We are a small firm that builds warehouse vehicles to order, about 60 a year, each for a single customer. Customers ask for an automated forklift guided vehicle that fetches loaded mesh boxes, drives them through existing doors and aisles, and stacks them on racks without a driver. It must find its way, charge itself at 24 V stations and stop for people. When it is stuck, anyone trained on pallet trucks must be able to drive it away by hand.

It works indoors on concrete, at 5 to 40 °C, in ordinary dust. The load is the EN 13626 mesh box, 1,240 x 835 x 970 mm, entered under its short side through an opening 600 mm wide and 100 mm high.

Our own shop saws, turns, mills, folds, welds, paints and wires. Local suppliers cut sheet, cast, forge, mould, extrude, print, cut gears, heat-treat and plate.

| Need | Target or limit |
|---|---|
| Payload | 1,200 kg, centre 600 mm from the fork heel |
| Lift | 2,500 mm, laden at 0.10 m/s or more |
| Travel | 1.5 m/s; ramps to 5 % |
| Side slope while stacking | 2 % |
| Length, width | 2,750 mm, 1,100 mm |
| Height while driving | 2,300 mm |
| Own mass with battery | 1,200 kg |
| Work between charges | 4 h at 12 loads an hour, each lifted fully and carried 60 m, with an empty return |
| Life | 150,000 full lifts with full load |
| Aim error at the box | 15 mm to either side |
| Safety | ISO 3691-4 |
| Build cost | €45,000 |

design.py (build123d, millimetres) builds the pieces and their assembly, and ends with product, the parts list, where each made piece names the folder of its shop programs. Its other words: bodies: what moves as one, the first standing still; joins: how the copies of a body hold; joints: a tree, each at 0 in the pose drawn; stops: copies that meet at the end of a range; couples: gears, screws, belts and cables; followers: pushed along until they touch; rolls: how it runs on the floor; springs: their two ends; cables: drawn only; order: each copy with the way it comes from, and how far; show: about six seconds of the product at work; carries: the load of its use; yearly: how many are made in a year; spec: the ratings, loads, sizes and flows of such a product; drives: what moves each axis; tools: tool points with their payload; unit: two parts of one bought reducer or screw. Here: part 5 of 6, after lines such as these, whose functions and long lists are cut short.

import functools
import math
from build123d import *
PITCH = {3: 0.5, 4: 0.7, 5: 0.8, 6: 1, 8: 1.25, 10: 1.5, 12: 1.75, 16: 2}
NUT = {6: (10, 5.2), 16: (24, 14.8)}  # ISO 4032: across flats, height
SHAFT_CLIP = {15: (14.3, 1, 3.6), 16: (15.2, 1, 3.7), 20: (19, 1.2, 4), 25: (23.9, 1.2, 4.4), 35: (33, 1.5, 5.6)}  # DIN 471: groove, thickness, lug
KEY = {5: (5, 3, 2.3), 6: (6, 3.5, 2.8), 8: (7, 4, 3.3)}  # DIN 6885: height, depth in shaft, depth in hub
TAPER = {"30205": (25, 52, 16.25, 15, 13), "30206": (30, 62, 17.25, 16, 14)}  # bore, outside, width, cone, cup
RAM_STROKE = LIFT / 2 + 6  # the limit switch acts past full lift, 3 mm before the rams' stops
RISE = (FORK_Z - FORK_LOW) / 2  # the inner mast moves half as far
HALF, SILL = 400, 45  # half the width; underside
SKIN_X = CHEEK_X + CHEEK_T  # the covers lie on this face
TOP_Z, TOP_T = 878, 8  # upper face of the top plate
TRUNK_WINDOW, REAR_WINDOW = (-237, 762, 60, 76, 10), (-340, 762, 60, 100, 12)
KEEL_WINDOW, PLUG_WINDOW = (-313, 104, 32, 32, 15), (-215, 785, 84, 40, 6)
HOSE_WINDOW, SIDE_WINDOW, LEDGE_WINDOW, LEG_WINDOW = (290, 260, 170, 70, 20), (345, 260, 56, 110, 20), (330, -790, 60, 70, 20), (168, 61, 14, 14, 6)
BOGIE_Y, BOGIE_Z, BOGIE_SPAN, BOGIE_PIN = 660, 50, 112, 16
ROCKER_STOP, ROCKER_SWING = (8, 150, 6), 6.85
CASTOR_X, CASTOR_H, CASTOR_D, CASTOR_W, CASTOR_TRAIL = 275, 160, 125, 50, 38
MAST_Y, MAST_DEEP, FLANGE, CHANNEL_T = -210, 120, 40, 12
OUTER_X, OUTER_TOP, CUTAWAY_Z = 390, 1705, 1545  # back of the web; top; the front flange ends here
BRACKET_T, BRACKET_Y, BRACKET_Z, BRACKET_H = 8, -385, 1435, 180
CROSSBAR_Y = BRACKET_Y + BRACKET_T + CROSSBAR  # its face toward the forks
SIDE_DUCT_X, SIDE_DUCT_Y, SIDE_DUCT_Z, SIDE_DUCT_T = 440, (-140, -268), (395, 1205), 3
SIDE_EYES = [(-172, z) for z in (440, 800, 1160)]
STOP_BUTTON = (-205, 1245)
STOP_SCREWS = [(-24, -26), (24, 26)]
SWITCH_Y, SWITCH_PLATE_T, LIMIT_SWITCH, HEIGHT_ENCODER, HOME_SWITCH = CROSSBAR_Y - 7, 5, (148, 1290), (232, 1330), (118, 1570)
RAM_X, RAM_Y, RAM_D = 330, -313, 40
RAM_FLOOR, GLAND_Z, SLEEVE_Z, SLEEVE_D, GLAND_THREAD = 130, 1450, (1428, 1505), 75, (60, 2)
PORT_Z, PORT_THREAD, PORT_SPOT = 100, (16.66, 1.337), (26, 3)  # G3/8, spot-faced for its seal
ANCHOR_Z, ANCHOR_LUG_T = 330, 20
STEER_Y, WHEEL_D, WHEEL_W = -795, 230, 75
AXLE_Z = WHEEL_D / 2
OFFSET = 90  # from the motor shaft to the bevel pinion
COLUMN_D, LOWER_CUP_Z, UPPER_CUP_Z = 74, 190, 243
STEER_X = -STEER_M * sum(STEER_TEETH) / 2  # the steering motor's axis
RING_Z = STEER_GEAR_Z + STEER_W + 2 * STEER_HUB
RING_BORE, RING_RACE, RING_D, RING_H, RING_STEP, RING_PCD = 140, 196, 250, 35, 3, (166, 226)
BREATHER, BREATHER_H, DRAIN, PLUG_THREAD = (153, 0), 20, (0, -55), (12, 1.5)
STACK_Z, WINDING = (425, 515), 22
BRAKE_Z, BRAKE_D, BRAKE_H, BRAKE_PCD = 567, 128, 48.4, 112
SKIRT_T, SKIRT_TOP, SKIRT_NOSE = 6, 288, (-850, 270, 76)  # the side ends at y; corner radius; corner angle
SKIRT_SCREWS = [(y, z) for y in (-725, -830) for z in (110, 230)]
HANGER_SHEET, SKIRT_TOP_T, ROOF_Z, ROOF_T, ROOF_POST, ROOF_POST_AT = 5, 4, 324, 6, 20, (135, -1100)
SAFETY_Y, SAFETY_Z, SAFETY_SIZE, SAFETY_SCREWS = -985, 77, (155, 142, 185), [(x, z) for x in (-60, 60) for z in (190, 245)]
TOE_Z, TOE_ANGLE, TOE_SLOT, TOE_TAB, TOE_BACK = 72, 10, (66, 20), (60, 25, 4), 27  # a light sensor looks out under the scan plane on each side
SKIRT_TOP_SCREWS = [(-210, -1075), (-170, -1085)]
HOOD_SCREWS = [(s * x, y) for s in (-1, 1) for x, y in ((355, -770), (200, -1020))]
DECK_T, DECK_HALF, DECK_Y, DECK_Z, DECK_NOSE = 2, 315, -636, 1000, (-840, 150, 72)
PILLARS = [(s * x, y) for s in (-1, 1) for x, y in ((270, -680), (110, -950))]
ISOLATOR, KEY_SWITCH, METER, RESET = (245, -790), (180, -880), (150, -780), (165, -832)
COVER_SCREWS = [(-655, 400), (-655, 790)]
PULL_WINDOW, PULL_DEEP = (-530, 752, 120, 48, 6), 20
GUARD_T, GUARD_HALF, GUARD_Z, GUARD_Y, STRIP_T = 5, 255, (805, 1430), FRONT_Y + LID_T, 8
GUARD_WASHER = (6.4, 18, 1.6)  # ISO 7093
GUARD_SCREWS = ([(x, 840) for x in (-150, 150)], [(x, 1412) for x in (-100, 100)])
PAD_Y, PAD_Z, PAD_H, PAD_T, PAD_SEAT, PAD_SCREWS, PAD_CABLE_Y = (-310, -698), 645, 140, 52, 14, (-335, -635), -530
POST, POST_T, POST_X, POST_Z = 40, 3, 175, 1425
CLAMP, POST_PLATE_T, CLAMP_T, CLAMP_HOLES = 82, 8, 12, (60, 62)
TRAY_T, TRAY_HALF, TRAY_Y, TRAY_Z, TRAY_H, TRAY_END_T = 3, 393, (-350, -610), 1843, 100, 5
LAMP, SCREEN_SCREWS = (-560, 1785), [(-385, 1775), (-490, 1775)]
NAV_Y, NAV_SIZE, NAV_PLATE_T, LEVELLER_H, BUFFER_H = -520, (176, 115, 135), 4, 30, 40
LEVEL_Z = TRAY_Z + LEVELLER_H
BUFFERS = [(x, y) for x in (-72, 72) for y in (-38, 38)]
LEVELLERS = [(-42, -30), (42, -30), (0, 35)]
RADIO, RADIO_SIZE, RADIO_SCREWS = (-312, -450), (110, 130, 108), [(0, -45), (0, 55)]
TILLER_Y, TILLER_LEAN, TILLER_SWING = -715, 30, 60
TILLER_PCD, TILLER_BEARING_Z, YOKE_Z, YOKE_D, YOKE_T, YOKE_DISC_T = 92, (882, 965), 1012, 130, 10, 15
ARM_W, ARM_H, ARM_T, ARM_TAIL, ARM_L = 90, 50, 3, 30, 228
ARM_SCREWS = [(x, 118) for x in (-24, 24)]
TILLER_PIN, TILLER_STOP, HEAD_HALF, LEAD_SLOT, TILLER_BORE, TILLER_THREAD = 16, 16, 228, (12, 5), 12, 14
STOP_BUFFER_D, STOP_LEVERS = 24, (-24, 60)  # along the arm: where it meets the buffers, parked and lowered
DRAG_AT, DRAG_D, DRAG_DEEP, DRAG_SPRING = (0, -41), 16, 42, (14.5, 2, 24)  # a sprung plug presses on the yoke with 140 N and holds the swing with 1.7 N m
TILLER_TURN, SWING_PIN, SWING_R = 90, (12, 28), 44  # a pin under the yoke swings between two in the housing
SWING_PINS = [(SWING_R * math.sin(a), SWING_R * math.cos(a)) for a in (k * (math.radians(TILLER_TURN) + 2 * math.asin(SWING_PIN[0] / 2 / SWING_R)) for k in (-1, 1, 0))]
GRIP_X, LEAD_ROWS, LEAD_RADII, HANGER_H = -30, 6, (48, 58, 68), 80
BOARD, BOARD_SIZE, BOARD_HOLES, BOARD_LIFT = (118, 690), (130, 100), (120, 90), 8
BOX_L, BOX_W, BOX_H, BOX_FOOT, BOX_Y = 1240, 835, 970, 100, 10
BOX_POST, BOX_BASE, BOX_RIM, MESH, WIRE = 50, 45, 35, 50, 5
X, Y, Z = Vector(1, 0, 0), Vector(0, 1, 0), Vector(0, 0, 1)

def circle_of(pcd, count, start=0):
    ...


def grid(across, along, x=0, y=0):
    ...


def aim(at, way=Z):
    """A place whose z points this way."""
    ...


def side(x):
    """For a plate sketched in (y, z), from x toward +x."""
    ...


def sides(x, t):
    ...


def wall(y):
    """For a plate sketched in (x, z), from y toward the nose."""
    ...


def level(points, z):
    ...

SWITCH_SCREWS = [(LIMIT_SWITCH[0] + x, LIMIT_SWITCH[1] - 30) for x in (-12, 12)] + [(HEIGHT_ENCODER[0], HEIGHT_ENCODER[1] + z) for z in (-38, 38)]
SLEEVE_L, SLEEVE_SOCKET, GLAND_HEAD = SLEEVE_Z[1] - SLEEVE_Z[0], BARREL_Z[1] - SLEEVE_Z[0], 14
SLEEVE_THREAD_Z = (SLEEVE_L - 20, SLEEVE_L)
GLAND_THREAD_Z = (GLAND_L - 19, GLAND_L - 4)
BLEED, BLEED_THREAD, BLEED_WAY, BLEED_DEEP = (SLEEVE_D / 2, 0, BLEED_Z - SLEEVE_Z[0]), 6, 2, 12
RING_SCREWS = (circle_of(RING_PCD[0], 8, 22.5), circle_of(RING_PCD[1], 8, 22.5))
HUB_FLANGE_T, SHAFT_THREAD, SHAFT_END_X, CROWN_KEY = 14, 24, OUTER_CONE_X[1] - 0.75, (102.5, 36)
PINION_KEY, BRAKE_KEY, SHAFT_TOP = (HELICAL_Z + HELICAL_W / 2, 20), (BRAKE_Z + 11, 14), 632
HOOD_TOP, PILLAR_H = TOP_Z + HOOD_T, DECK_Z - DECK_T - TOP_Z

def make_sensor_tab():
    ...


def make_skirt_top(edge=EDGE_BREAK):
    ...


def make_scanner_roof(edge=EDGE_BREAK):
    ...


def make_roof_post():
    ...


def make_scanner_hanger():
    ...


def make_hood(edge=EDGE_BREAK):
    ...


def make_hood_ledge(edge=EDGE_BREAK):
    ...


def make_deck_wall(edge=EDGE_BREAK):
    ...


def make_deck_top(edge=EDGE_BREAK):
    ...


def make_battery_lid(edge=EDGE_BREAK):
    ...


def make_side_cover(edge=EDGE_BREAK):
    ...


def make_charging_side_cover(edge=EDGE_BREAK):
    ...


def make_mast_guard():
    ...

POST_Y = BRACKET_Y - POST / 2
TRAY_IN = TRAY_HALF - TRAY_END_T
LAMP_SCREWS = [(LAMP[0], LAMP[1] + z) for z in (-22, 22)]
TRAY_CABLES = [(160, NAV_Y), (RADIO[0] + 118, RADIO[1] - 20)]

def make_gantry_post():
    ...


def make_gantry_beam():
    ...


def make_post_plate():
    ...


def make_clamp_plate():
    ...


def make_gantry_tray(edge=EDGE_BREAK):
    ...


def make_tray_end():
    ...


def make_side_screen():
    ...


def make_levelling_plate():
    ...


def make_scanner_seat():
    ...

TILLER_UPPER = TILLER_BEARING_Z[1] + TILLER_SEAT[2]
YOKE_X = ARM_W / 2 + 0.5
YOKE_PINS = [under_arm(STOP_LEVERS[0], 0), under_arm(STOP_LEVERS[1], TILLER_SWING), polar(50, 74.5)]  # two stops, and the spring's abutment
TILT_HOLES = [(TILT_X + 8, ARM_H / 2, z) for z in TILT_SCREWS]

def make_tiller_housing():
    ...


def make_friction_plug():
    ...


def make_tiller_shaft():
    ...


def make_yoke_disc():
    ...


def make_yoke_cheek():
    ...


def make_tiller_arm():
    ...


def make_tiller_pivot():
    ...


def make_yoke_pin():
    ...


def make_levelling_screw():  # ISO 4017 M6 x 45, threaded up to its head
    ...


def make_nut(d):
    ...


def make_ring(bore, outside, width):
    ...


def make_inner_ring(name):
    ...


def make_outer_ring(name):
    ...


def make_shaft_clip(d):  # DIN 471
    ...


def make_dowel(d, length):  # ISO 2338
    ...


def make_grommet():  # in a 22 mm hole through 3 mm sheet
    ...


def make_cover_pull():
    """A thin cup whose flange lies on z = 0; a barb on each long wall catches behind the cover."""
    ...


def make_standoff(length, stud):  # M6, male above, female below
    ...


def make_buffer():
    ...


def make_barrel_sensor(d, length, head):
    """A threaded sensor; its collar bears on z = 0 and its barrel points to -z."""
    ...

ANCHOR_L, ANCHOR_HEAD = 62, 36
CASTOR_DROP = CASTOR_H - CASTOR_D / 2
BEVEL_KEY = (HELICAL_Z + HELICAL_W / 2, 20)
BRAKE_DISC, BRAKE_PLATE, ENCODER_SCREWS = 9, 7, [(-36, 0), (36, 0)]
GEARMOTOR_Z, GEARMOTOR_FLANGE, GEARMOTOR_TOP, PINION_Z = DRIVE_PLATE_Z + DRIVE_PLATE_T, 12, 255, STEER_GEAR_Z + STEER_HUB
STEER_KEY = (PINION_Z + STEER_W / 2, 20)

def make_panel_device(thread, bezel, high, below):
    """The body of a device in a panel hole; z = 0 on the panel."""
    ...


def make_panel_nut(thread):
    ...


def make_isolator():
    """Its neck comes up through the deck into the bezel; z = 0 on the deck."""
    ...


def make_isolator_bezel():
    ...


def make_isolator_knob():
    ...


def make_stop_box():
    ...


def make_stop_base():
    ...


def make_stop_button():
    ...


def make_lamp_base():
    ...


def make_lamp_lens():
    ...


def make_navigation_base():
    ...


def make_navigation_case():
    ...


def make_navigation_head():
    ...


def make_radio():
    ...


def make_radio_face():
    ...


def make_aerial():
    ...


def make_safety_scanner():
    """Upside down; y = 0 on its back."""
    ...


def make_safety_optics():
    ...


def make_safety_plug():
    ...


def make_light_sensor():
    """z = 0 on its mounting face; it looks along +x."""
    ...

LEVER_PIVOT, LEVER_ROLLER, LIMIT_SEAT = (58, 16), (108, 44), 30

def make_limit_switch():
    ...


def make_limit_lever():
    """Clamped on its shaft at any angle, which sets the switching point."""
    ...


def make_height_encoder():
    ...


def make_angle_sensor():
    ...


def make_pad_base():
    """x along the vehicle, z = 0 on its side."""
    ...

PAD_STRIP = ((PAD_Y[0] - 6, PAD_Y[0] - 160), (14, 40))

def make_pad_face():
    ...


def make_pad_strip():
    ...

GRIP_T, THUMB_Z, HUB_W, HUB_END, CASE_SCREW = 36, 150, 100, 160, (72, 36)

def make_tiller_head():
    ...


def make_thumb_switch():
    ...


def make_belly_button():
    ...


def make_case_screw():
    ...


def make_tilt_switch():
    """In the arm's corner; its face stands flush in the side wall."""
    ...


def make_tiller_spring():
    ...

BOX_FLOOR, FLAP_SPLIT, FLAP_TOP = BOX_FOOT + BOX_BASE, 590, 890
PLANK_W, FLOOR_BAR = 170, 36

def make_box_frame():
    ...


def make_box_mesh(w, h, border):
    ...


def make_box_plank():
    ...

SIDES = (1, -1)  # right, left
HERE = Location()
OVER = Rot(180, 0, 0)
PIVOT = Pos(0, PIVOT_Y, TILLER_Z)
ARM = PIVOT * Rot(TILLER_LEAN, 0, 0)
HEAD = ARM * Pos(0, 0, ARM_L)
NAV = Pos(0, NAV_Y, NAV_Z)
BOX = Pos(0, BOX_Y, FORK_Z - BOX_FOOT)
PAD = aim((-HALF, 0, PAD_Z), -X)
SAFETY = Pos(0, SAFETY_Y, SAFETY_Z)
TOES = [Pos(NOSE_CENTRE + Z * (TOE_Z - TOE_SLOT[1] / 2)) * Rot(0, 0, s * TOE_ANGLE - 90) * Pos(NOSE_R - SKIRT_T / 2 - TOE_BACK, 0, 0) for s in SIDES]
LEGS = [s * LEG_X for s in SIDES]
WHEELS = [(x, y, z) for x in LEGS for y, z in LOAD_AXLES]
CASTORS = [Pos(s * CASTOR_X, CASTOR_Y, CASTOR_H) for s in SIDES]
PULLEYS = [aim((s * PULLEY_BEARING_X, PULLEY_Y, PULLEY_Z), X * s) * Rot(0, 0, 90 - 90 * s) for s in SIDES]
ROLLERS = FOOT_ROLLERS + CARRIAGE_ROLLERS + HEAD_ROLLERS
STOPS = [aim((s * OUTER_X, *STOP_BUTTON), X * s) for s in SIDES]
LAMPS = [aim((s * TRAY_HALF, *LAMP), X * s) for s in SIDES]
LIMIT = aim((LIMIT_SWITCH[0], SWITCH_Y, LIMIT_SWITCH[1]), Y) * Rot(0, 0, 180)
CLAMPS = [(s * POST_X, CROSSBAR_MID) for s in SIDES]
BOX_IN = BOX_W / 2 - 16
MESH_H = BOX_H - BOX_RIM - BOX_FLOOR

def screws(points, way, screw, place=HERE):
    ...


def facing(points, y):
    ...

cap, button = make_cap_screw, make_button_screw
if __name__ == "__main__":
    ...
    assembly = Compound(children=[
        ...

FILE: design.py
        Pos(0, 0, SKIRT_TOP - SKIRT_TOP_T) * make_skirt_top(),  # Skirt top-1
        *[Pos(s * ROOF_POST_AT[0], ROOF_POST_AT[1], SKIRT_TOP) * make_roof_post() for s in SIDES],  # Roof post
        Pos(0, 0, ROOF_Z) * make_scanner_roof(),  # Scanner roof-1
        wall(SAFETY_Y + HANGER_SHEET) * make_scanner_hanger(),  # Scanner hanger-1
        *[aim((s * (SKIN_X + SKIRT_T), y, z), X * s) * button(10, 16) for s in SIDES for y, z in SKIRT_SCREWS],  # Skirt screw
        SAFETY * make_safety_scanner(),  # Safety scanner-1
        SAFETY * make_safety_optics(),  # Safety scanner optics-1
        SAFETY * make_safety_plug(),  # Safety scanner plug-1
        *screws(facing(SAFETY_SCREWS, SAFETY_Y + HANGER_SHEET), Y, button(6, 12)),  # Safety scanner screw
        *[at * Pos(0, 0, -TOE_TAB[2]) * make_sensor_tab() for at in TOES],  # Sensor tab
        *[at * make_light_sensor() for at in TOES],  # Toe sensor
        *[at * aim((0, 0, -TOE_TAB[2]), -Z) * button(5, 12) for at in TOES],  # Toe sensor screw
        *screws(level(SKIRT_TOP_SCREWS, SKIRT_TOP), Z, button(6, 10)),  # Skirt top screw
        # hood, deck, lid and guards
        HERE * make_hood(),  # Hood-1
        Pos(0, 0, TOP_Z) * make_hood_ledge(),  # Hood ledge-1
        *screws(level(HOOD_SCREWS, HOOD_TOP), Z, button(6, 10)),  # Hood screw
        HERE * make_deck_wall(),  # Deck wall-1
        HERE * make_deck_top(),  # Deck top-1
        *[aim((x, y, DECK_Z - DECK_T), -Z) * make_standoff(PILLAR_H, 8) for x, y in PILLARS],  # Deck pillar
        *screws(level(PILLARS, DECK_Z), Z, button(6, 12)),  # Deck screw
        Pos(*ISOLATOR, DECK_Z) * make_isolator(),  # Isolator-1
        Pos(*ISOLATOR, DECK_Z) * make_isolator_bezel(),  # Isolator bezel-1
        Pos(*ISOLATOR, DECK_Z + 6) * make_isolator_knob(),  # Isolator knob-1
        Pos(*KEY_SWITCH, DECK_Z) * make_panel_device(22, 30, 34, 45),  # Key switch-1
        Pos(*METER, DECK_Z) * make_panel_device(52, 60, 8, 40),  # Charge meter-1
        Pos(*RESET, DECK_Z) * make_panel_device(22, 30, 8, 45),  # Reset button-1
        *[Pos(*at, DECK_Z - DECK_T) * OVER * make_panel_nut(22) for at in (KEY_SWITCH, RESET)],  # Panel nut
        Pos(*METER, DECK_Z - DECK_T) * OVER * make_panel_nut(52),  # Meter nut-1
        HERE * make_battery_lid(),  # Battery lid-1
        side(SKIN_X) * make_side_cover(),  # Side cover-1
        side(-HALF) * make_charging_side_cover(),  # Charging side cover-1
        *[aim((s * HALF, y, z), X * s) * button(6, 12) for s in SIDES for y, z in COVER_SCREWS],  # Cover screw
        *[aim((s * HALF, *PULL_WINDOW[:2]), X * s) * make_cover_pull() for s in SIDES],  # Cover pull
        PAD * make_pad_base(),  # Charging pad base-1
        PAD * make_pad_face(),  # Charging pad face-1
        *[PAD * Pos(0, y, 0) * make_pad_strip() for y in (0, -sum(PAD_STRIP[1]))],  # Charging strip
        *screws([(y, 0, PAD_SEAT) for y in PAD_SCREWS], Z, cap(8, 25), PAD),  # Charging pad screw
        wall(GUARD_Y + GUARD_T) * make_mast_guard(),  # Mast guard-1
        *screws(facing(GUARD_SCREWS[0], GUARD_Y + GUARD_T), Y, make_ring(*GUARD_WASHER)),  # Lid washer
        *screws(facing(GUARD_SCREWS[0], GUARD_Y + GUARD_T + GUARD_WASHER[2]), Y, button(6, 16)),  # Lid screw
        *screws(facing(GUARD_SCREWS[1], GUARD_Y), -Y, make_ring(*GUARD_WASHER)),  # Guard washer
        *screws(facing(GUARD_SCREWS[1], GUARD_Y - GUARD_WASHER[2]), -Y, button(6, 16)),  # Guard screw
        # devices on the mast
        *[at * make_stop_box() for at in STOPS],  # Stop box
        *[at * Rot(0, 0, a) * make_stop_base() for at in STOPS for a in (0, 180)],  # Stop box base
        *[at * make_stop_button() for at in STOPS],  # Stop button
        *[aim((s * (OUTER_X + 12), STOP_BUTTON[0] + y, STOP_BUTTON[1] + z), X * s) * cap(5, 20) for s in SIDES for y, z in STOP_SCREWS],  # Stop box screw
        *[aim((s * (SIDE_DUCT_X - SIDE_DUCT_T), y, z), -X * s) * make_light_sensor() for s in SIDES for y, z in SIDE_EYES],  # Side sensor
        *[aim((s * SIDE_DUCT_X, y, z), X * s) * button(5, 12) for s in SIDES for y, z in SIDE_EYES],  # Side sensor screw
        LIMIT * make_limit_switch(),  # Limit switch-1
        LIMIT * make_limit_lever(),  # Limit lever-1
        *screws(facing(SWITCH_SCREWS[:2], SWITCH_Y + LIMIT_SEAT), Y, cap(5, 35)),  # Limit switch screw
        aim((HEIGHT_ENCODER[0], SWITCH_Y, HEIGHT_ENCODER[1]), Y) * Rot(0, 0, 180) * make_height_encoder(),  # Height encoder-1
        *screws(facing(SWITCH_SCREWS[2:], SWITCH_Y + 4), Y, cap(5, 10)),  # Height encoder screw
        aim((HOME_SWITCH[0], SWITCH_Y - SWITCH_PLATE_T, HOME_SWITCH[1]), -Y) * make_barrel_sensor(18, 66, 22),  # Home switch-1
        # gantry
        *[Pos(s * POST_X, POST_Y, POST_Z) * make_gantry_post() for s in SIDES],  # Gantry post
        aim((0, POST_Y - POST, TRAY_Z - TRAY_H + POST / 2 + 5), X) * make_gantry_beam(),  # Gantry beam-1
        *[wall(BRACKET_Y + POST_PLATE_T) * Pos(*at) * make_post_plate() for at in CLAMPS],  # Post plate
        *[wall(CROSSBAR_Y + CLAMP_T) * Pos(*at) * make_clamp_plate() for at in CLAMPS],  # Clamp plate
        *screws(facing([p for at in CLAMPS for p in grid(*CLAMP_HOLES, *at)], CROSSBAR_Y + CLAMP_T), Y, cap(8, 70)),  # Clamp screw
        HERE * make_gantry_tray(),  # Gantry tray-1
        *[Pos(x, y, TRAY_Z) * make_grommet() for x, y in TRAY_CABLES],  # Grommet
        *[at * make_tray_end() for at in sides(TRAY_IN, TRAY_END_T)],  # Tray end
        *[at * make_side_screen() for at in sides(TRAY_HALF, GUARD_T)],  # Side screen
        *[aim((s * (TRAY_HALF + GUARD_T), y, z), X * s) * button(5, 10) for s in SIDES for y, z in SCREEN_SCREWS],  # Screen screw
        *[at * make_lamp_base() for at in LAMPS],  # Flasher base
        *[at * make_lamp_lens() for at in LAMPS],  # Flasher lens
        *[aim((s * TRAY_IN, y, z), -X * s) * cap(5, 12) for s in SIDES for y, z in LAMP_SCREWS],  # Flasher screw
        *screws([(x, NAV_Y + y, TRAY_Z - TRAY_T) for x, y in LEVELLERS], -Z, make_levelling_screw()),  # Levelling screw
        *[Pos(x, NAV_Y + y, z) * make_nut(6) for z in (TRAY_Z, LEVEL_Z - NUT[6][1], LEVEL_Z + NAV_PLATE_T) for x, y in LEVELLERS],  # Levelling nut
        Pos(0, NAV_Y, LEVEL_Z) * make_levelling_plate(),  # Levelling plate-1
        *[Pos(x, NAV_Y + y, LEVEL_Z + NAV_PLATE_T) * make_buffer() for x, y in BUFFERS],  # Rubber buffer
        *screws([(x, NAV_Y + y, LEVEL_Z) for x, y in BUFFERS], -Z, cap(6, 12)),  # Buffer screw
        NAV * OVER * make_scanner_seat(),  # Scanner seat-1
        NAV * make_navigation_base(),  # Navigation scanner base-1
        NAV * make_navigation_case(),  # Navigation scanner case-1
        NAV * Pos(0, 0, NAV_SIZE[2]) * make_navigation_head(),  # Navigation scanner head-1
        Pos(*RADIO, TRAY_Z) * make_radio(),  # Radio-1
        Pos(*RADIO, TRAY_Z) * make_radio_face(),  # Radio face-1
        *[Pos(RADIO[0] - RADIO_SIZE[0] / 2, RADIO[1] + y, TRAY_Z + RADIO_SIZE[2] - 14) * make_aerial() for y in (-50, 50)],  # Aerial
        *screws([(RADIO[0] + x, RADIO[1] + y, TRAY_Z - TRAY_T) for x, y in RADIO_SCREWS], -Z, cap(6, 12)),  # Radio screw
        # tiller
        Pos(0, TILLER_Y, 0) * make_tiller_housing(),  # Tiller housing-1
        *screws([(x, TILLER_Y + y, TOP_Z - TOP_T) for x, y in circle_of(TILLER_PCD, 4, 45)], -Z, cap(8, 20)),  # Tiller housing screw
        *[Pos(0, TILLER_Y, z) * make_inner_ring("6205") for z in TILLER_BEARING_Z],  # Tiller bearing inner
        *[Pos(0, TILLER_Y, z) * make_outer_ring("6205") for z in TILLER_BEARING_Z],  # Tiller bearing outer
        Pos(0, TILLER_Y, 0) * make_tiller_shaft(),  # Tiller shaft-1
        Pos(0, TILLER_Y, YOKE_Z - YOKE_DISC_T) * make_yoke_disc(),  # Yoke disc-1
        *[Pos(x, TILLER_Y + y, z) * make_dowel(*SWING_PIN) for (x, y), z in zip(SWING_PINS, 2 * [TILLER_UPPER - SWING_PIN[1] / 2] + [YOKE_Z - 1 - SWING_PIN[1]])],  # Swing pin
        Pos(0, TILLER_Y, 0) * Pos(*DRAG_AT) * make_friction_plug(),  # Friction plug-1
        Pos(0, TILLER_Y, TILLER_UPPER - DRAG_DEEP) * Pos(*DRAG_AT) * make_ring(DRAG_SPRING[0] - 2 * DRAG_SPRING[1], DRAG_SPRING[0], DRAG_SPRING[2]),  # Friction spring-1
        Pos(0, TILLER_Y, TILLER_BEARING_Z[0]) * OVER * make_shaft_clip(25),  # Tiller circlip-1
        Pos(0, TILLER_Y, TOP_Z - TOP_T) * OVER * make_angle_sensor(),  # Tiller sensor-1
        Pos(0, TILLER_Y, TOP_Z - TOP_T - 20) * make_ring(20, 32, 18),  # Tiller sensor rotor-1
        *screws([(x, TILLER_Y, TOP_Z - TOP_T - 3) for x in (-32, 32)], -Z, cap(4, 10)),  # Tiller sensor screw
        *[PIVOT * at * make_yoke_cheek() for at in sides(YOKE_X, YOKE_T)],  # Yoke cheek
        *[PIVOT * aim((-YOKE_X - YOKE_T, y, z), X) * make_yoke_pin() for y, z in YOKE_PINS],  # Yoke pin
        *[PIVOT * aim((-ARM_W / 2, y, z), X) * make_ring(TILLER_STOP - 0.5, STOP_BUFFER_D, ARM_W) for y, z in YOKE_PINS[:2]],  # Stop buffer
        PIVOT * aim((-YOKE_X - YOKE_T, 0, 0), X) * make_tiller_pivot(),  # Tiller pivot-1
        *[PIVOT * aim((s * (YOKE_X + YOKE_T), 0, 0), X * s) * make_shaft_clip(TILLER_PIN) for s in SIDES],  # Pivot circlip
        PIVOT * make_tiller_spring(),  # Tiller spring-1
        ARM * make_tiller_arm(),  # Tiller arm-1
        ARM * make_tilt_switch(),  # Tilt switch-1
        *screws(TILT_HOLES, Y, button(4, 10), ARM),  # Tilt switch screw
        HEAD * make_tiller_head(),  # Tiller head-1
        HEAD * make_belly_button(),  # Belly button-1
        *screws([(s * CASE_SCREW[0], 4 - GRIP_T / 2, CASE_SCREW[1]) for s in SIDES], -Y, make_case_screw(), HEAD),  # Head case screw
        *[HEAD * Rot(0, 0, 90 - 90 * s) * Pos(HUB_W / 2, 0, THUMB_Z - 4) * make_thumb_switch() for s in SIDES],  # Thumb switch
        *screws(facing(ARM_SCREWS, -ARM_H / 2), -Y, button(6, 16), ARM),  # Tiller head screw
        # the load
        BOX * make_box_frame(),  # Box frame-1
        *[BOX * Pos(s * k * (PLANK_W + FLOOR_BAR), BOX_L / 2, BOX_FOOT + 5) * make_box_plank() for s in SIDES for k in (0.5, 1.5)],  # Box plank
        *[BOX * wall(y) * Pos(0, BOX_FLOOR + MESH_H / 2) * make_box_mesh(2 * BOX_IN, MESH_H, WIRE) for y in (13, BOX_L - 9)],  # Box end mesh
        BOX * side(BOX_IN - 4) * Pos(BOX_L / 2, BOX_FLOOR + MESH_H / 2) * make_box_mesh(BOX_L - 26, MESH_H, WIRE),  # Box side mesh-1
        BOX * side(-BOX_IN - 8) * Pos(BOX_L / 2, (BOX_FLOOR + FLAP_SPLIT) / 2) * make_box_mesh(BOX_L - 20, FLAP_SPLIT - BOX_FLOOR, 60),  # Box lower flap-1
        BOX * side(-BOX_IN - 8) * Pos(BOX_L / 2, (FLAP_SPLIT + 10 + FLAP_TOP) / 2) * make_box_mesh(BOX_L - 20, FLAP_TOP - FLAP_SPLIT - 10, 30),  # Box upper flap-1
    ])

# ================================================================ bill of materials
PIECES, COUNT = {}, {}
YELLOW, DARK, BLACK = "#e8d22a paint", "#33363a paint", "#1b1c1e paint"
S355, S235, DC01, C45, CASE_STEEL = "structural steel S355", "mild steel S235", "steel DC01", "steel C45", "case-hardening steel 16MnCr5"
ALUMINIUM, BEARING_STEEL, PLASTIC = "aluminium 6061-T6", "bearing steel 100Cr6", "PA6-GF30"


def listed(names):
    """Enters "2 Side plate, Top plate" in the count; gives the names."""
    out = []
    for item in names.split(", "):
        number, _, rest = item.partition(" ")
        out.append(rest if number.isdigit() else item)
        COUNT[out[-1]] = int(number) if number.isdigit() else 1
    return out


def made(material, finish, names, **more):
    for name in listed(names):
        PIECES[name] = {"folder": name.lower().replace(" ", "_").replace("-", "_"), "material": material, "finish": finish, **more}


def standard(size, names):
    for name in listed(names):
        PIECES[name] = {"bought": size}


def bought(what, names, material, finish, grams=None, **more):
    for name in listed(names):
        PIECES[name] = {"bought": what, "material": material, "finish": finish, **({"grams": grams} if grams else {}), **more}


def threads(points, way, d, length, male=False, pitch=None):
    return [{"male": male, "d": d, "pitch": pitch or PITCH[d], "from": list(p), "to": list(Vector(p) + way * length)} for p in points]


def every(names):
    """Copies: "Side plate" gives all, "Side plate-2" one, "Leg bar-1+2" several."""
    out = []
    for item in names.split(", "):
        name, _, numbers = item.rpartition("-")
        out += [f"{item}-{k + 1}" for k in range(COUNT[item])] if item in COUNT else [f"{name}-{k}" for k in numbers.split("+")]
    return out


ORIGIN = [(0, 0, 0)]
made(S355, DARK, "2 Side plate, Front bulkhead, 4 Backing pad, Cable rail, Rear bulkhead, Battery floor, 4 Battery stop, 2 Drive cheek, 2 Castor shelf, 2 Drive ledge, 2 Ledge web, Top plate")
made(S355, DARK, "4 Leg bar, 2 Leg top, 2 Leg bottom, 2 Leg keel, 2 Rocker stop, Drive plate")
made(S235, DARK, "2 Leg nose, Skirt, Skirt rail, Skirt top, 2 Roof post, Scanner roof, Scanner hanger, 2 Sensor tab, Side cover, Charging side cover")
made(S355, "zinc steel", "4 Rocker plate")
made(S235, "zinc steel", "Hold-down, Pinion guard")
made(C45, "zinc steel", "2 Rocker pin, 4 Load axle, 2 Steering stop, 3 End washer, Tiller pivot, 3 Yoke pin")
made(S355, YELLOW, "Outer upright right, Outer upright left, Mast tie, Foot tie, 4 Mast lug, 2 Cylinder foot, 2 Cylinder collar, Crossbar, Guide pad, Guide foot")
made(S235, YELLOW, "2 Head bracket, Guard strip, Switch plate, Home switch tab, Cable duct, Chain guide, Guide arm, 2 Sensor duct")
made(S355, YELLOW, "2 Inner upright, 2 Roller rail, Lower tie, Limit cam, Head beam, Switch flag, 2 Pulley hanger, 2 Foot stub, 2 Carriage stop")
made(S355, YELLOW, "Carriage plate, Carriage band, 2 Carriage cheek, 4 Fork bar, 4 Fork doubler, 2 Fork top, 4 Fork tip, 2 Anchor lug, 4 Carriage stub")
made("alloy steel 42CrMo4", "blackened steel", "2 Head pin, 2 Pulley pin")
made("phosphor bronze", "bronze", "8 Thrust pad")
made("PA6", "black plastic", "Friction plug")
made(S355, BLACK, "2 Cylinder base, 2 Barrel")
made(S355, BLACK, "2 Head sleeve", threads=threads([(0, 0, SLEEVE_L)], -Z, GLAND_THREAD[0], SLEEVE_L - SLEEVE_THREAD_Z[0], pitch=GLAND_THREAD[1]))
made("cast iron", "blackened steel", "2 Gland", threads=threads([(0, 0, GLAND_THREAD_Z[0])], Z, GLAND_THREAD[0], GLAND_THREAD_Z[1] - GLAND_THREAD_Z[0], True, GLAND_THREAD[1]))
made("cast iron", "cast iron", "2 Ram collar")
made("hardened shaft steel", "chrome", "2 Ram")
made("cast iron", DARK, "Gear housing")
made(S355, DARK, "Gear side cover, Gear cover")
made("alloy steel 42CrMo4", "bright steel", "Wheel shaft, Motor shaft, Steering gear")
made(C45, "bright steel", "Crown spacer, Bearing spacer, Gear spacer")
made(CASE_STEEL, "bright steel", "Motor pinion, Helical wheel, Steering pinion")
made(ALUMINIUM, "aluminium", "Lower shield, Motor tube, Tiller housing, Electrical plate")
made(S355, "blackened steel", "Upper shield")
made(DC01, YELLOW, "Hood, Hood ledge, Deck wall, Deck top, Battery lid")
made("PC", "clear", "Mast guard, 2 Side screen")
made(S235, YELLOW, "2 Gantry post, Gantry beam, 2 Post plate, 2 Clamp plate, Gantry tray, 2 Tray end, Levelling plate, Scanner seat")
made(S355, BLACK, "Tiller shaft, Yoke disc, 2 Yoke cheek, Tiller arm")
made("FR4", "green plastic", "Output board")

# Every screw of the drive unit, the wheels, the masts and the rams goes in with medium thread locker, which also seals those that open into oil.
standard("ISO4762 M3x6", "4 Board screw")
standard("ISO4762 M4x10", "2 Encoder screw, 2 Tiller sensor screw")
standard("ISO4762 M5x10", "2 Height encoder screw")
standard("ISO4762 M5x12", "2 Heel sensor screw, 20 Unit screw, 4 Flasher screw")
standard("ISO4762 M5x16", "2 Junction box screw, 2 Terminal box screw")
standard("ISO4762 M5x20", "4 Lower shield screw, 4 Stop box screw")
standard("ISO4762 M5x35", "4 Upper shield screw, 2 Limit switch screw, 2 Steering sensor screw")
standard("ISO4762 M6x10", "2 Hold-down screw")
standard("ISO4762 M6x12", "2 Pinion guard screw, 4 Buffer screw, 2 Radio screw")
standard("ISO4762 M6x25", "6 Side cover screw, 2 Lead grip screw")
standard("ISO4762 M6x45", "2 Tee screw")
standard("ISO4762 M6x60", "3 Brake screw")
standard("ISO4762 M8x16", "4 Electrical plate screw")
standard("ISO4762 M8x20", "8 Castor screw, 4 Tiller housing screw, 2 Guide screw")
standard("ISO4762 M8x25", "2 Charging pad screw")
standard("ISO4762 M8x30", "4 Gearmotor screw")
standard("ISO4762 M8x35", "6 Gear cover screw")
standard("ISO4762 M8x70", "8 Clamp screw")
standard("ISO4762 M8x100", "8 Turret screw")
standard("ISO4762 M10x25", "2 Cylinder screw, Shaft end screw, 5 Wheel screw, 2 Pack screw")
standard("ISO4762 M10x35", "8 Mast bolt")
standard("ISO4762 M10x45", "8 Slewing ring screw, 4 Carriage stop screw")
standard("ISO4762 M12x30", "2 Steering stop screw")
standard("ISO4762 M12x35", "4 Drive plate screw")
standard("ISO4762 M12x40", "2 Ram collar screw")
standard("ISO4762 M12x55", "2 Ram head screw")
standard("ISO7380 M4x10", "2 Tilt switch screw")

standard("ISO7380 M5x10", "4 Screen screw")
standard("ISO7380 M5x12", "6 Side sensor screw, 2 Toe sensor screw")
standard("ISO7380 M6x10", "4 Hood screw, 2 Skirt top screw")
standard("ISO7380 M6x12", "4 Safety scanner screw, 4 Deck screw, 4 Cover screw")
standard("ISO7380 M6x16", "2 Lid screw, 2 Guard screw, 2 Tiller head screw, 6 Head pin screw, 6 Pulley pin screw")
standard("ISO7380 M10x16", "8 Skirt screw")
standard("ISO4017 M6x45", "3 Levelling screw")
standard("ISO4026 M8x10", "Stator screw")
standard("ISO7089 M8", "2 Guide washer")
standard("ISO4032 M6", "9 Levelling nut")
standard("ISO4032 M16", "8 Anchor nut")
standard("ISO2338 8x24", "2 Dowel")
standard("ISO2338 12x28", "3 Swing pin")
standard("BEARING 6204", "8 Load wheel bearing inner, 8 Load wheel bearing outer")
standard("BEARING 6205", "2 Motor bearing inner, 2 Motor bearing outer, 2 Tiller bearing inner, 2 Tiller bearing outer")
standard("ORING 50.2x3", "2 Gland O-ring")
standard("ORING 75.2x3", "Motor O-ring")
standard("ORING 129.2x3", "Cover O-ring")

bought("large washer ISO 7093, 6.4 x 18 x 1.6", "2 Lid washer, 2 Guard washer", S235, "zinc steel")
bought("open grommet 16 x 22 x 3", "2 Grommet", "rubber EPDM", "black rubber")
for way, names in ((TRUNK_WINDOW, "Trunk grommet"), (REAR_WINDOW, "Rear grommet"), (HOSE_WINDOW, "2 Hose grommet"), (SIDE_WINDOW, "2 Side grommet"), (LEG_WINDOW, "2 Leg grommet"), (LEDGE_WINDOW, "2 Ledge grommet"),
                   (KEEL_WINDOW, "2 Keel grommet")):
    bought("grommet strip, cut for an opening of %g x %g" % way[2:4], names, "rubber EPDM", "black rubber")
bought("cable tie 4.8 x 200", "2 Cable tie", "PA6", "black plastic", flexible=True)
bought("split rubber cord grip for eight leads, 37 x 33 x 16", "2 Duct grip", "rubber EPDM", "black rubber")
bought("split strain relief clamp for six leads, two M6 holes", "Lead grip", "PA6", "black plastic")
bought("snap-in recessed pull for a cut-out of 120 x 48 in 3 mm sheet", "2 Cover pull", "PP", "#2a2d31 plastic")
bought("polyurethane buffer tube 15.5 x 24 x 90, 90 Shore A", "2 Stop buffer", "TPU", "black rubber")
# Bearing rings are drawn plain, without their balls or rollers, and pressed bought parts at their nominal size
bought("forklift mast roller bearing 35 x 95.5 x 27, sealed and greased for life, 45 kN dynamic, 40 kN static", "8 Mast roller, 8 Roller bearing inner", BEARING_STEEL, "blackened steel")
bought("leaf chain pulley bearing for BL444, 35 x 90 x 30, tread 68, sealed and greased for life, 30 kN static", "2 Chain pulley, 2 Pulley bearing inner", BEARING_STEEL, "blackened steel")
for size, where in (("30206", "Wheel"), ("30205", "Pinion")):
    for ring, grams in (("cup", 65), ("cone", 125)):
        bought(f"{ring} of taper roller bearing {size}, %g x %g x %g" % TAPER[size][:3], f"2 {where} bearing {ring}", BEARING_STEEL, "ground steel", grams)
for d, names in ((15, "Motor circlip"), (16, "4 Rocker circlip, 2 Pivot circlip"), (20, "Steering circlip"), (25, "Pinion circlip, Tiller circlip, Rotor circlip"), (35, "8 Stub circlip")):
    bought(f"shaft circlip DIN 471 {d} x {SHAFT_CLIP[d][1]}, groove {SHAFT_CLIP[d][0]}", names, "spring steel", "blackened steel", flexible=True)
bought("bore circlip DIN 472 52 x 2, groove 55", "Cup circlip, Shield circlip", "spring steel", "blackened steel", flexible=True)
for w, (_, length), name in ((8, CROWN_KEY, "Crown key"), (8, BEVEL_KEY, "Helical wheel key"), (6, STEER_KEY, "Steering pinion key"), (5, PINION_KEY, "Motor pinion key"), (6, BRAKE_KEY, "Brake key")):
    bought(f"parallel key DIN6885 A {w} x {KEY[w][0]} x {length}", name, "alloy steel 42CrMo4" if name == "Crown key" else C45, "bright steel")
bought("shim ring 20 x 28 x 1, DIN 988", "8 Shim ring", "spring steel", "bright steel")
# A pack of shims, chosen at assembly, is drawn as one ring
for size, names in (("17 x 24 x 2", "8 Thrust shim"), ("42 x 52 x 1", "2 Pinion bearing shim"), ("50 x 62 x 1", "2 Wheel bearing shim")):
    bought(f"shim ring {size}, DIN 988", names, "spring steel", "bright steel")
bought("wave washer for a 52 mm bearing seat, 43.5 x 51.6 x 0.6, free 4 high, 100 N at 2.4", "Wave washer", "spring steel", "blackened steel", flexible=True)
bought("rotary shaft seal 35 x 52 x 7, type A, NBR", "Wheel seal", "rubber NBR", "black rubber", 16)
bought("rotary shaft seal 20 x 35 x 7, type A, NBR", "Motor seal", "rubber NBR", "black rubber", 10)
bought("hydraulic rod seal 40 x 50 x 7, polyurethane U-cup, 400 bar", "2 Rod seal", "TPU", "blue plastic")
bought("rod wiper 40 x 50 x 5/8, polyurethane in a steel case", "2 Wiper", "TPU", "black rubber", 12)
for what, name in (("screw plug", "Oil plug"), ("breather plug", "Breather")):
    bought(f"{what} M12 x 1.5 with sealing ring", name, S235, "zinc steel", threads=threads(ORIGIN, -Z, PLUG_THREAD[0], 12, True, PLUG_THREAD[1]))
bought("bleed nipple M5", "2 Bleed nipple", S235, "zinc steel", threads=threads(ORIGIN, -Z, 5, BLEED_THREAD - 0.5, True))
bought("hose fitting G3/8 with soft seal and hose-burst valve, 250 bar", "2 Port fitting", S235, "zinc steel", threads=threads(ORIGIN, -Z, PORT_THREAD[0], 11, True, PORT_THREAD[1]))
bought("hydraulic tee block G3/8, 250 bar", "Tee block", S235, "zinc steel")
bought("leaf chain anchor BL444, M16, with its pin", "4 Chain anchor", "alloy steel 42CrMo4", "blackened steel", threads=threads(ORIGIN, -Z, 16, ANCHOR_L, True))
bought("male-female hexagon standoff M6 x 120 + 8", "4 Deck pillar", S235, "zinc steel", threads=threads(ORIGIN, Z, 6, 14) + threads([(0, 0, PILLAR_H)], Z, 6, 8, True))
bought("male-female hexagon standoff M6 x 80 + 8", "2 Lead pillar", S235, "zinc steel", threads=threads(ORIGIN, Z, 6, 14) + threads([(0, 0, HANGER_H)], Z, 6, 8, True))
bought("male-female hexagon standoff M3 x 8 + 6", "4 Board spacer", "brass C360", "brass", threads=threads(ORIGIN, -Z, 3, 6, True) + threads([(0, 0, BOARD_LIFT)], -Z, 3, 6))
bought("rubber buffer mount 25 x 40 M6, stud and tapped hole", "4 Rubber buffer", S235, "black rubber", 35, threads=threads(ORIGIN, Z, 6, 9) + threads([(0, 0, BUFFER_H)], Z, 6, NAV_PLATE_T + 8, True))

LOAD_WHEEL, CASTOR, DRIVE_WHEEL = "load wheel 85 x 70, polyurethane on steel, seats for 6204, 700 kg", "balance castor, top plate 100 x 85, 125 x 50 polyurethane, 400 kg, yields 3 mm from 1.5 kN to a stop, height adjustable", "drive wheel 230 x 75, polyurethane on cast iron, 5 holes on 80"
bought(LOAD_WHEEL, "4 Load wheel hub", S235, "bright steel")
bought(LOAD_WHEEL, "4 Load wheel tyre", "TPU", "#3a3028 plastic")
bought(CASTOR, "2 Castor plate, 2 Castor fork", S235, "zinc steel")
bought(CASTOR, "2 Castor wheel", "TPU", "#8a5a28 plastic", 1400)
bought(DRIVE_WHEEL, "Drive wheel rim", "cast iron", DARK)
bought(DRIVE_WHEEL, "Drive wheel tyre", "TPU", "#8a5a28 plastic")
bought("spiral bevel gearbox set 7:42, module 3, lapped pair", "Crown wheel, Bevel pinion", CASE_STEEL, "bright steel")  # a matched pair without a case, drawn on its pitch cones
bought("four-point ball slewing ring 140 x 250 x 38, sealed", "Slewing ring inner", BEARING_STEEL, "ground steel")
bought(PIECES["Slewing ring inner"]["bought"], "Slewing ring outer", BEARING_STEEL, "ground steel", threads=threads(level(RING_SCREWS[1], RING_STEP), Z, 10, RING_H))
GEARMOTOR = "planetary gear motor 24 V 300 W, 50:1, 30 N m, brushless, with encoder"
bought(GEARMOTOR, "Steering gearmotor", ALUMINIUM, BLACK, 5200)
bought(GEARMOTOR, "Steering gearmotor output", C45, "bright steel", 400)
bought("stator of a frameless three-phase motor 24 V 1.5 kW 3000 rpm, 130 x 90", "Stator", "electrical steel M400-50A", "grey steel", 5400)
bought(PIECES["Stator"]["bought"], "2 Winding head", "copper", "copper", 750)
bought("cage rotor of a frameless three-phase motor 24 V 1.5 kW, 79.2 x 90", "Rotor", "electrical steel M400-50A", "grey steel", 2900)
BRAKE = "spring-applied brake 16 N m, 24 V 30 W, bore 20, 128 x 48.4"
bought(BRAKE, "Brake body", S235, "zinc steel", 2300, threads=threads(level(ENCODER_SCREWS, BRAKE_H), -Z, 4, 10))
bought(BRAKE, "Brake plate", S235, "zinc steel", 620)
bought(BRAKE, "Brake disc", ALUMINIUM, "dark grey plastic", 280)
ENCODER = "bearingless magnetic safety encoder 24 V, two channels and a second output for the inverter, bore 20"
bought(ENCODER, "Encoder housing", ALUMINIUM, BLACK, 110)
bought(ENCODER, "Encoder ring", "stainless steel 304", "bright steel", 90)
bought("motor terminal box, three M6 studs 150 A, sockets for encoder and thermistor", "Terminal box", PLASTIC, "black plastic", 260)
bought("hydraulic power unit 24 V 2.2 kW, 9 L/min, with 4.5 L tank, 140 bar relief, check valve, lowering valve, hand lowering valve, pressure sensor and contactor", "Hydraulic unit", ALUMINIUM, "#3a3c40 paint", 17000)
CELLS_NAME = "lead traction battery 24 V 180 Ah, 12 cells 2 PzS 180, in its steel tray, with a 200 A fuse on its plus pole"
bought(CELLS_NAME, "Battery tray", S235, "#55585c paint")
bought(CELLS_NAME, "Battery cells", "PP", "#b03028 plastic", 144000)
bought(CELLS_NAME, "Battery fuse", PLASTIC, "black plastic", 80)
bought("traction inverter 24 V 200 A, CAN, safe torque off, precharge, encoder and thermistor inputs", "Traction inverter", ALUMINIUM, "black plastic", 1700)
bought("steering servo amplifier 24 V 40 A, CAN, safe torque off, precharge", "Steering amplifier", ALUMINIUM, "black plastic", 700)
bought("isolated DC converter 24 V to 24 V 15 A, four fused outputs", "Converter", ALUMINIUM, "aluminium", 600)
bought("safety controller 24 V, two-channel inputs and outputs, speed and position monitor", "Safety controller", PLASTIC, "#e8c81e plastic", 700)
bought("vehicle computer 24 V 25 W, CAN and Ethernet", "Vehicle computer", ALUMINIUM, "grey paint", 1400)
bought("main contactor 24 V 250 A, with mirror contact", "Main contactor", PLASTIC, "black plastic", 650)
bought("charging contactor 24 V 125 A", "Charge contactor", PLASTIC, "black plastic", 450)
bought("fuse holder with a 125 A, a 50 A, a 20 A and two 5 A fuses", "Fuse holder", PLASTIC, "black plastic", 220)
bought("horn 24 V 1 A", "Horn", S235, BLACK, 240)
bought("battery socket DIN 43589, 320 A, panel mounted", "Battery socket", PLASTIC, "black plastic", 520)
bought("battery plug DIN 43589, 320 A, with handle", "Battery plug", PLASTIC, "black plastic", 480)
bought("battery isolator 24 V 250 A with mushroom knob", "Isolator", PLASTIC, "black plastic", 400, threads=threads([(0, 0, 6)], -Z, 22, 6 + DECK_T, True, 1))
bought("round bezel nut M22 x 1", "Isolator bezel", PLASTIC, "black plastic", threads=threads(ORIGIN, Z, 22, 6, pitch=1))
bought(PIECES["Isolator"]["bought"], "Isolator knob", PLASTIC, "#c81e28 plastic", 40)
bought("key selector switch 22 mm, off, manual, automatic", "Key switch", PLASTIC, "black plastic", 70, threads=threads(ORIGIN, -Z, 22, 12, True, 1))
bought("charge and hour meter 24 V, 52 mm", "Charge meter", PLASTIC, "black plastic", 110, threads=threads(ORIGIN, -Z, 52, 12, True, 1.5))
bought("flush push button 22 mm, one make contact", "Reset button", PLASTIC, "black plastic", 40, threads=threads(ORIGIN, -Z, 22, 12, True, 1))
bought("panel nut M22 x 1", "2 Panel nut", "brass C360", "brass", threads=threads(ORIGIN, Z, 22, 4, pitch=1))
bought("panel nut M52 x 1.5", "Meter nut", PLASTIC, "black plastic", threads=threads(ORIGIN, Z, 52, 4, pitch=1.5))
SCANNER = "safety laser scanner 24 V, 190 degrees, two-channel outputs"
bought(SCANNER, "Safety scanner", ALUMINIUM, "#e8c81e paint", 2700, threads=threads([(x, 0, z - SAFETY_Z) for x, z in SAFETY_SCREWS], -Y, 6, 10))
bought(SCANNER, "Safety scanner optics", "PC", "black plastic", 350)
bought(SCANNER, "Safety scanner plug", PLASTIC, "black plastic", 250)
NAVIGATOR = "laser navigation scanner 24 V, 360 degrees, 8 turns a second"
bought(NAVIGATOR, "Navigation scanner base", ALUMINIUM, "#1c2838 paint", 1100, threads=threads(level(BUFFERS, 0), Z, 6, 12))
bought(NAVIGATOR, "Navigation scanner case", ALUMINIUM, "#3c9be0 paint", 2000)
bought(NAVIGATOR, "Navigation scanner head", PLASTIC, "black plastic", 200)
WLAN = "WLAN client 24 V with two aerials"
bought(WLAN, "Radio", ALUMINIUM, "#22303c paint", 800, threads=threads(level(RADIO_SCREWS, 0), Z, 6, 12))
bought(WLAN, "Radio face", ALUMINIUM, "#9fb4cc paint", 100)
bought(WLAN, "2 Aerial", PLASTIC, "black plastic", 20)
CHARGER = "charging contact pad 24 V 100 A, two poles"
bought(CHARGER, "Charging pad base", PLASTIC, "black plastic", 1500)
bought(CHARGER, "Charging pad face", PLASTIC, "#159a96 plastic", 400)
bought(CHARGER, "2 Charging strip", "copper", "copper")
STATION = "emergency stop station, two break contacts, twist release"
bought(STATION, "2 Stop box", "PC", "#e8901e plastic", 160)
bought(STATION, "4 Stop box base", "PC", "black plastic", 10)
bought(STATION, "2 Stop button", PLASTIC, "#d81e28 plastic", 40)
FLASHER = "flashing lamp 24 V 5 W, with two M5 brass inserts"
bought(FLASHER, "2 Flasher base", PLASTIC, YELLOW, 60, threads=threads([(0, z - LAMP[1], 0) for _, z in LAMP_SCREWS], Z, 5, 9))
bought(FLASHER, "2 Flasher lens", "PC", "#e8401e plastic", 90)
bought("light sensor M18, 24 V, diffuse", "2 Leg tip sensor", "stainless steel 304", "stainless steel", 70, threads=threads(ORIGIN, -Z, 18, 45, True, 1))
bought("inductive safety switch M18, 24 V, two channels", "Home switch", "stainless steel 304", "stainless steel", 90, threads=threads(ORIGIN, -Z, 18, 66, True, 1))
STEER_ENCODER = "bearingless absolute safety encoder 24 V, ring 184 x 196 and read head, two channels and a second output"
bought(STEER_ENCODER, "Steering sensor", ALUMINIUM, BLACK, 90)
bought(STEER_ENCODER, "Steering sensor ring", "stainless steel 304", "bright steel", 280)
bought("flat inductive safety switch 24 V, two channels, with two M4 brass inserts", "Tilt switch", PLASTIC, "black plastic", 35, threads=threads([(x, y - ARM_T, z) for x, y, z in TILT_HOLES], -Y, 4, 10))
bought("light sensor 24 V, diffuse, 2 m, with an M5 brass insert", "6 Side sensor, 2 Toe sensor", PLASTIC, "#1e3c78 plastic", 60, threads=threads(ORIGIN, Z, 5, 12))
bought("load-present light sensor 24 V on its flange", "Heel sensor", PLASTIC, "black plastic", 90)
bought("sensor junction box, four M12 sockets", "Junction box", PLASTIC, "#b8bcc0 plastic", 220)
END_SWITCH = "roller lever limit switch 24 V, two break contacts, sprung back, switches at 12 degrees"
bought(END_SWITCH, "Limit switch", "zinc", "#2858a8 paint", 220)
bought(END_SWITCH, "Limit lever", "zinc", "zinc steel", 40)
bought("draw-wire safety encoder 3 m, 24 V, two channels", "Height encoder", ALUMINIUM, "#283c64 paint", 380)
ANGLE_SENSOR = "hollow-shaft angle sensor 24 V, two channels, bore 20"
bought(ANGLE_SENSOR, "Tiller sensor", PLASTIC, "black plastic", 45)
bought(ANGLE_SENSOR, "Tiller sensor rotor", PLASTIC, "black plastic", 15)
CONTROL_HEAD = "tiller head 24 V, CAN, with thumb switches, a two-channel belly button and an input for the tilt switch"
bought(CONTROL_HEAD, "Tiller head", PLASTIC, "black plastic", 1500, threads=threads([(x, ARM_T - ARM_H / 2, z - ARM_L) for x, z in ARM_SCREWS], Y, 6, 15))
bought(CONTROL_HEAD, "Belly button", PLASTIC, "#d81e3c plastic", 90)
bought(CONTROL_HEAD, "2 Thumb switch", PLASTIC, "#1e6e50 plastic", 30)
bought(CONTROL_HEAD, "2 Head case screw", S235, "zinc steel")
bought("compression spring, wire 2, 14.5 outside, 35 free, 8.5 coils, ground, 12.8 N a mm", "Friction spring", "spring steel", "blackened steel", 8)
bought("torsion spring, wire 5, 15 coils of 29, 0.1 N m a degree, fitted with 60 degrees of preload", "Tiller spring", "spring steel", "blackened steel")
MESH_BOX = "EUR mesh box pallet EN 13626, 1240 x 835 x 970"
bought(MESH_BOX, "Box frame", S235, "#8e98a8 paint", 44000, prop=True)
bought(MESH_BOX, "4 Box plank", "pine", "#b8a49c paint", prop=True)
bought(MESH_BOX, "2 Box end mesh, Box side mesh, Box lower flap, Box upper flap", S235, "#8e98a8 paint", prop=True)

# ================================================================ what moves, what is joined
def joined(kind, *lines):
    """Joins from lines such as "Post: Plate, Foot"; the longer list is shared out in turn over the shorter."""
    out = []
    for line in lines:
        few, many = sorted(map(every, line.split(": ")), key=len)
        out += [[few[k * len(few) // len(many)], copy, kind] for k, copy in enumerate(many)]
    return out


def hinge(name, on, at, axis, **more):
    return {"name": name, "type": "hinge", "on": on, "moves": name, "at": list(at), "axis": list(axis), **more}


INNER_MAST = "Inner upright, Roller rail, Lower tie, Limit cam, Head beam, Switch flag, Pulley hanger, Foot stub"
CARRIAGE = "Carriage plate, Carriage band, Carriage cheek, Fork bar, Fork doubler, Fork top, Fork tip, Anchor lug, Carriage stub"
LOAD = "Box frame, Box plank, Box end mesh, Box side mesh, Box lower flap, Box upper flap"
RUNNERS = [f"Mast roller-{k + 1}" for k in range(len(ROLLERS))] + ["Chain pulley-1", "Chain pulley-2"]
RUNNER_ON = 2 * ["mast"] + 4 * ["carriage"] + 2 * ["chassis"] + 2 * ["mast"]
BODIES = {
    "chassis": ["Front bulkhead-1"],
    "steering": every("Gear housing, Gear side cover, Cover O-ring, Side cover screw, Oil plug, Wheel seal, Wheel bearing cup, Pinion bearing cup, Cup circlip, Gear cover, Gear cover screw, Dowel, Breather, Steering gear, "
                      "Slewing ring inner, Turret screw, Lower shield, Motor tube, Upper shield, Lower shield screw, Upper shield screw, Motor O-ring, Stator, Stator screw, Winding head, Motor bearing outer, Motor seal, Brake body, Brake plate, "
                      "Brake screw, Encoder housing, Encoder screw, Terminal box, Terminal box screw, Wheel bearing shim, Pinion bearing shim, Wave washer, Shield circlip, Steering sensor ring"),
    "traction": every("Wheel shaft, Wheel bearing cone, Crown spacer, Crown wheel, Crown key, End washer-3, Shaft end screw, Drive wheel rim, Drive wheel tyre, Wheel screw"),
    "layshaft": every("Bevel pinion, Pinion bearing cone, Bearing spacer, Gear spacer, Helical wheel, Helical wheel key, Pinion circlip"),
    "rotor": every("Motor shaft, Rotor, Motor bearing inner, Motor pinion, Motor pinion key, Motor circlip, Rotor circlip, Brake disc, Brake key, Encoder ring"),
    "steering pinion": every("Steering gearmotor output, Steering pinion, Steering pinion key, Steering circlip"),
    "mast": every(INNER_MAST + ", Pulley pin, Pulley pin screw, Roller bearing inner-1+2, Pulley bearing inner, Stub circlip-1+2+7+8, Thrust shim-1+2, Thrust pad-1+2, Carriage stop, Carriage stop screw, "
                  "Ram, Ram collar, Ram collar screw, Ram head screw"),
    "carriage": every(f"{CARRIAGE}, Roller bearing inner-3+4+5+6, Stub circlip-3+4+5+6, Thrust shim-3+4+5+6, Thrust pad-3+4+5+6, Chain anchor-3+4, Anchor nut-5+6+7+8, Heel sensor, Heel sensor screw, Junction box, Junction box screw, {LOAD}"),
    **{name.lower(): [name] for name in RUNNERS},
    **{f"rocker-{k}": every(f"Rocker plate-{a}+{b}, Load axle-{a}+{b}, Load wheel bearing inner-{four}, Shim ring-{four}") for k, a, b, four in ((1, 1, 2, "1+2+3+4"), (2, 3, 4, "5+6+7+8"))},
    **{f"load wheel-{k}": every(f"Load wheel hub-{k}, Load wheel tyre-{k}, Load wheel bearing outer-{2 * k - 1}+{2 * k}") for k in range(1, 5)},
    **{copy.lower(): [copy] for copy in every("Castor fork, Castor wheel")},
    "tiller swing": every("Tiller shaft, Yoke disc, Swing pin-3, Tiller bearing inner, Tiller circlip, Tiller sensor rotor, Yoke cheek, Yoke pin, Stop buffer, Tiller pivot, Pivot circlip, Tiller spring"),
    "tiller tilt": every("Tiller arm, Tiller head, Belly button, Thumb switch, Head case screw, Tiller head screw, Tilt switch, Tilt switch screw"),
    "scanner head": every("Navigation scanner head"),
    "limit lever": every("Limit lever"),
}
STROKE = [-RISE, RAM_STROKE - RISE]
JOINTS = [
    hinge("steering", "chassis", (0, STEER_Y, RING_Z), Z, range=[-90, 90]),
    hinge("traction", "steering", (0, STEER_Y, AXLE_Z), X),
    hinge("layshaft", "steering", (OFFSET, STEER_Y, LOWER_CUP_Z), Z),
    hinge("rotor", "steering", (0, STEER_Y, STACK_Z[0]), Z),
    hinge("steering pinion", "chassis", (STEER_X, STEER_Y, GEARMOTOR_Z), Z),
    {"name": "mast", "type": "slide", "on": "chassis", "moves": "mast", "at": [RAM_X, RAM_Y, GLAND_Z], "axis": list(Z), "range": STROKE},
    {"name": "carriage", "type": "slide", "on": "mast", "moves": "carriage", "at": [0, MAST_Y, ANCHOR_Z], "axis": list(Z), "range": STROKE},
    *[hinge(name.lower(), on, at.position, X) for name, on, at in zip(RUNNERS, RUNNER_ON, ROLLERS + PULLEYS)],
    *[hinge(f"rocker-{k}", "chassis", (x, BOGIE_Y, BOGIE_Z), X, range=[-ROCKER_SWING, ROCKER_SWING], holds_by="load") for k, x in enumerate(LEGS, 1)],
    *[hinge(f"load wheel-{k}", f"rocker-{(k + 1) // 2}", at, X) for k, at in enumerate(WHEELS, 1)],
    *[hinge(f"castor fork-{k}", "chassis", at.position, Z) for k, at in enumerate(CASTORS, 1)],
    *[hinge(f"castor wheel-{k}", f"castor fork-{k}", at.position + (0, CASTOR_TRAIL, -CASTOR_DROP), X) for k, at in enumerate(CASTORS, 1)],
    hinge("tiller swing", "chassis", (0, TILLER_Y, TILLER_UPPER), Z, range=[-TILLER_TURN, TILLER_TURN], holds_by=["Friction plug-1", "Yoke disc-1"]),
    hinge("tiller tilt", "tiller swing", PIVOT.position, X, range=[0, TILLER_SWING]),
    hinge("scanner head", "chassis", NAV.position + Z * NAV_SIZE[2], Z),  # turned by the scanner's own motor
    hinge("limit lever", "chassis", (LIMIT * Pos(0, *LEVER_PIVOT)).position, X, range=[0, 20]),
]
JOINS = [
    # MAG fillet welds; the toes of the seams across the fork heels are ground. The roller rails have double-bevel seams, welded through and ground flush in the head rollers' track
    *joined("weld", "Leg top: Leg bar", "Leg bottom: Leg bar", "Leg keel: Leg top", "Leg keel: Leg bottom", "Rocker stop: Leg top", "Leg nose: Leg bar", "Leg nose: Leg top", "Front bulkhead: Side plate, Backing pad, Cable rail, Battery floor, Battery stop-3+4, Leg bar, Leg keel", "Side plate: Backing pad",
            "Rear bulkhead: Side plate, Battery floor, Drive cheek, Castor shelf, Drive ledge, Ledge web, Top plate, Leg bar, Leg keel", "Battery floor: Battery stop-1+2, Leg keel", "Drive cheek: Castor shelf",
            "Drive cheek: Drive ledge", "Top plate: Drive cheek", "Ledge web: Castor shelf", "Ledge web: Drive ledge",
            "Outer upright right: Mast lug-1+3, Cylinder foot-1, Head bracket-1, Sensor duct-1", "Outer upright left: Mast lug-2+4, Cylinder foot-2, Head bracket-2, Sensor duct-2", "Foot tie: Mast lug-1+2", "Mast tie: Mast lug-3+4",
            "Cylinder foot: Mast lug-1+2", "Head bracket: Cylinder collar", "Crossbar: Head bracket, Cylinder collar, Guard strip, Switch plate, Home switch tab, Cable duct, Guide pad", "Guide arm: Chain guide, Guide foot",
            "Inner upright: Roller rail", "Inner upright: Foot stub", "Lower tie: Inner upright, Limit cam", "Head beam: Inner upright, Switch flag, Pulley hanger",
            "Carriage plate: Carriage band, Carriage cheek, Fork bar, Fork top", "Fork top: Fork bar", "Fork top: Fork doubler", "Fork top: Carriage cheek", "Fork bar: Fork doubler", "Fork top: Fork tip", "Fork bar-2+1+4+3: Fork tip", "Carriage cheek: Anchor lug", "Carriage cheek: Carriage stub-1+3+2+4",
            "Barrel: Cylinder base", "Barrel: Head sleeve", "Yoke disc: Tiller shaft, Yoke cheek",
            "Skirt rail: Skirt, Sensor tab", "Skirt top: Skirt, Roof post, Scanner hanger", "Scanner roof: Roof post",
            "Gantry beam: Gantry post, Tray end", "Gantry post: Post plate", "Gantry tray: Gantry post, Tray end"),
    *joined("weld", "Hood: Hood ledge", "Deck wall: Deck top"),  # TIG corner seams, ground flush
    *joined("press", "Load axle-1+2: Rocker plate-1", "Load axle-1+2: Rocker plate-2", "Load axle-3+4: Rocker plate-3", "Load axle-3+4: Rocker plate-4", "Load axle: Load wheel bearing inner", "Load wheel hub: Load wheel bearing outer",
            "Foot stub, Carriage stub: Roller bearing inner-1+2+3+4+5+6", "Battery socket: Battery plug", "Gland: Wiper", "Gland: Rod seal",
            "Gear housing: Wheel seal, Wheel bearing cup-1, Pinion bearing cup, Dowel", "Gear side cover: Wheel bearing cup-2", "Wheel shaft: Wheel bearing cone", "Bevel pinion: Pinion bearing cone",
            "Lower shield: Motor seal", "Upper shield: Motor bearing outer-2", "Motor tube: Stator", "Motor shaft: Rotor, Motor bearing inner",
            "Tiller housing: Tiller bearing outer, Swing pin-1+2", "Yoke disc: Swing pin-3", "Tiller shaft: Tiller bearing inner", "Yoke cheek-1: Yoke pin", "Yoke cheek-2: Yoke pin",
            "Isolator: Isolator knob"),  # the knob is pressed into the bought switch; its stroke is left out
    *joined("glue", "Motor shaft: Encoder ring", "Tiller shaft: Tiller sensor rotor", "Lower shield: Steering sensor ring",
            "Head pin: Roller bearing inner-7+8"),  # the magnet rings are bonded with retaining compound, the head rollers with a grade that comes apart again
    *joined("snap", "Side cover, Charging side cover: Cover pull"),
    *joined("clamp", "Cable duct: Duct grip"),  # the rubber is squeezed between the duct's walls
    *joined("tie", "Cable rail: Cable tie"),
    *joined("rests", "Box frame: Fork top"),
]
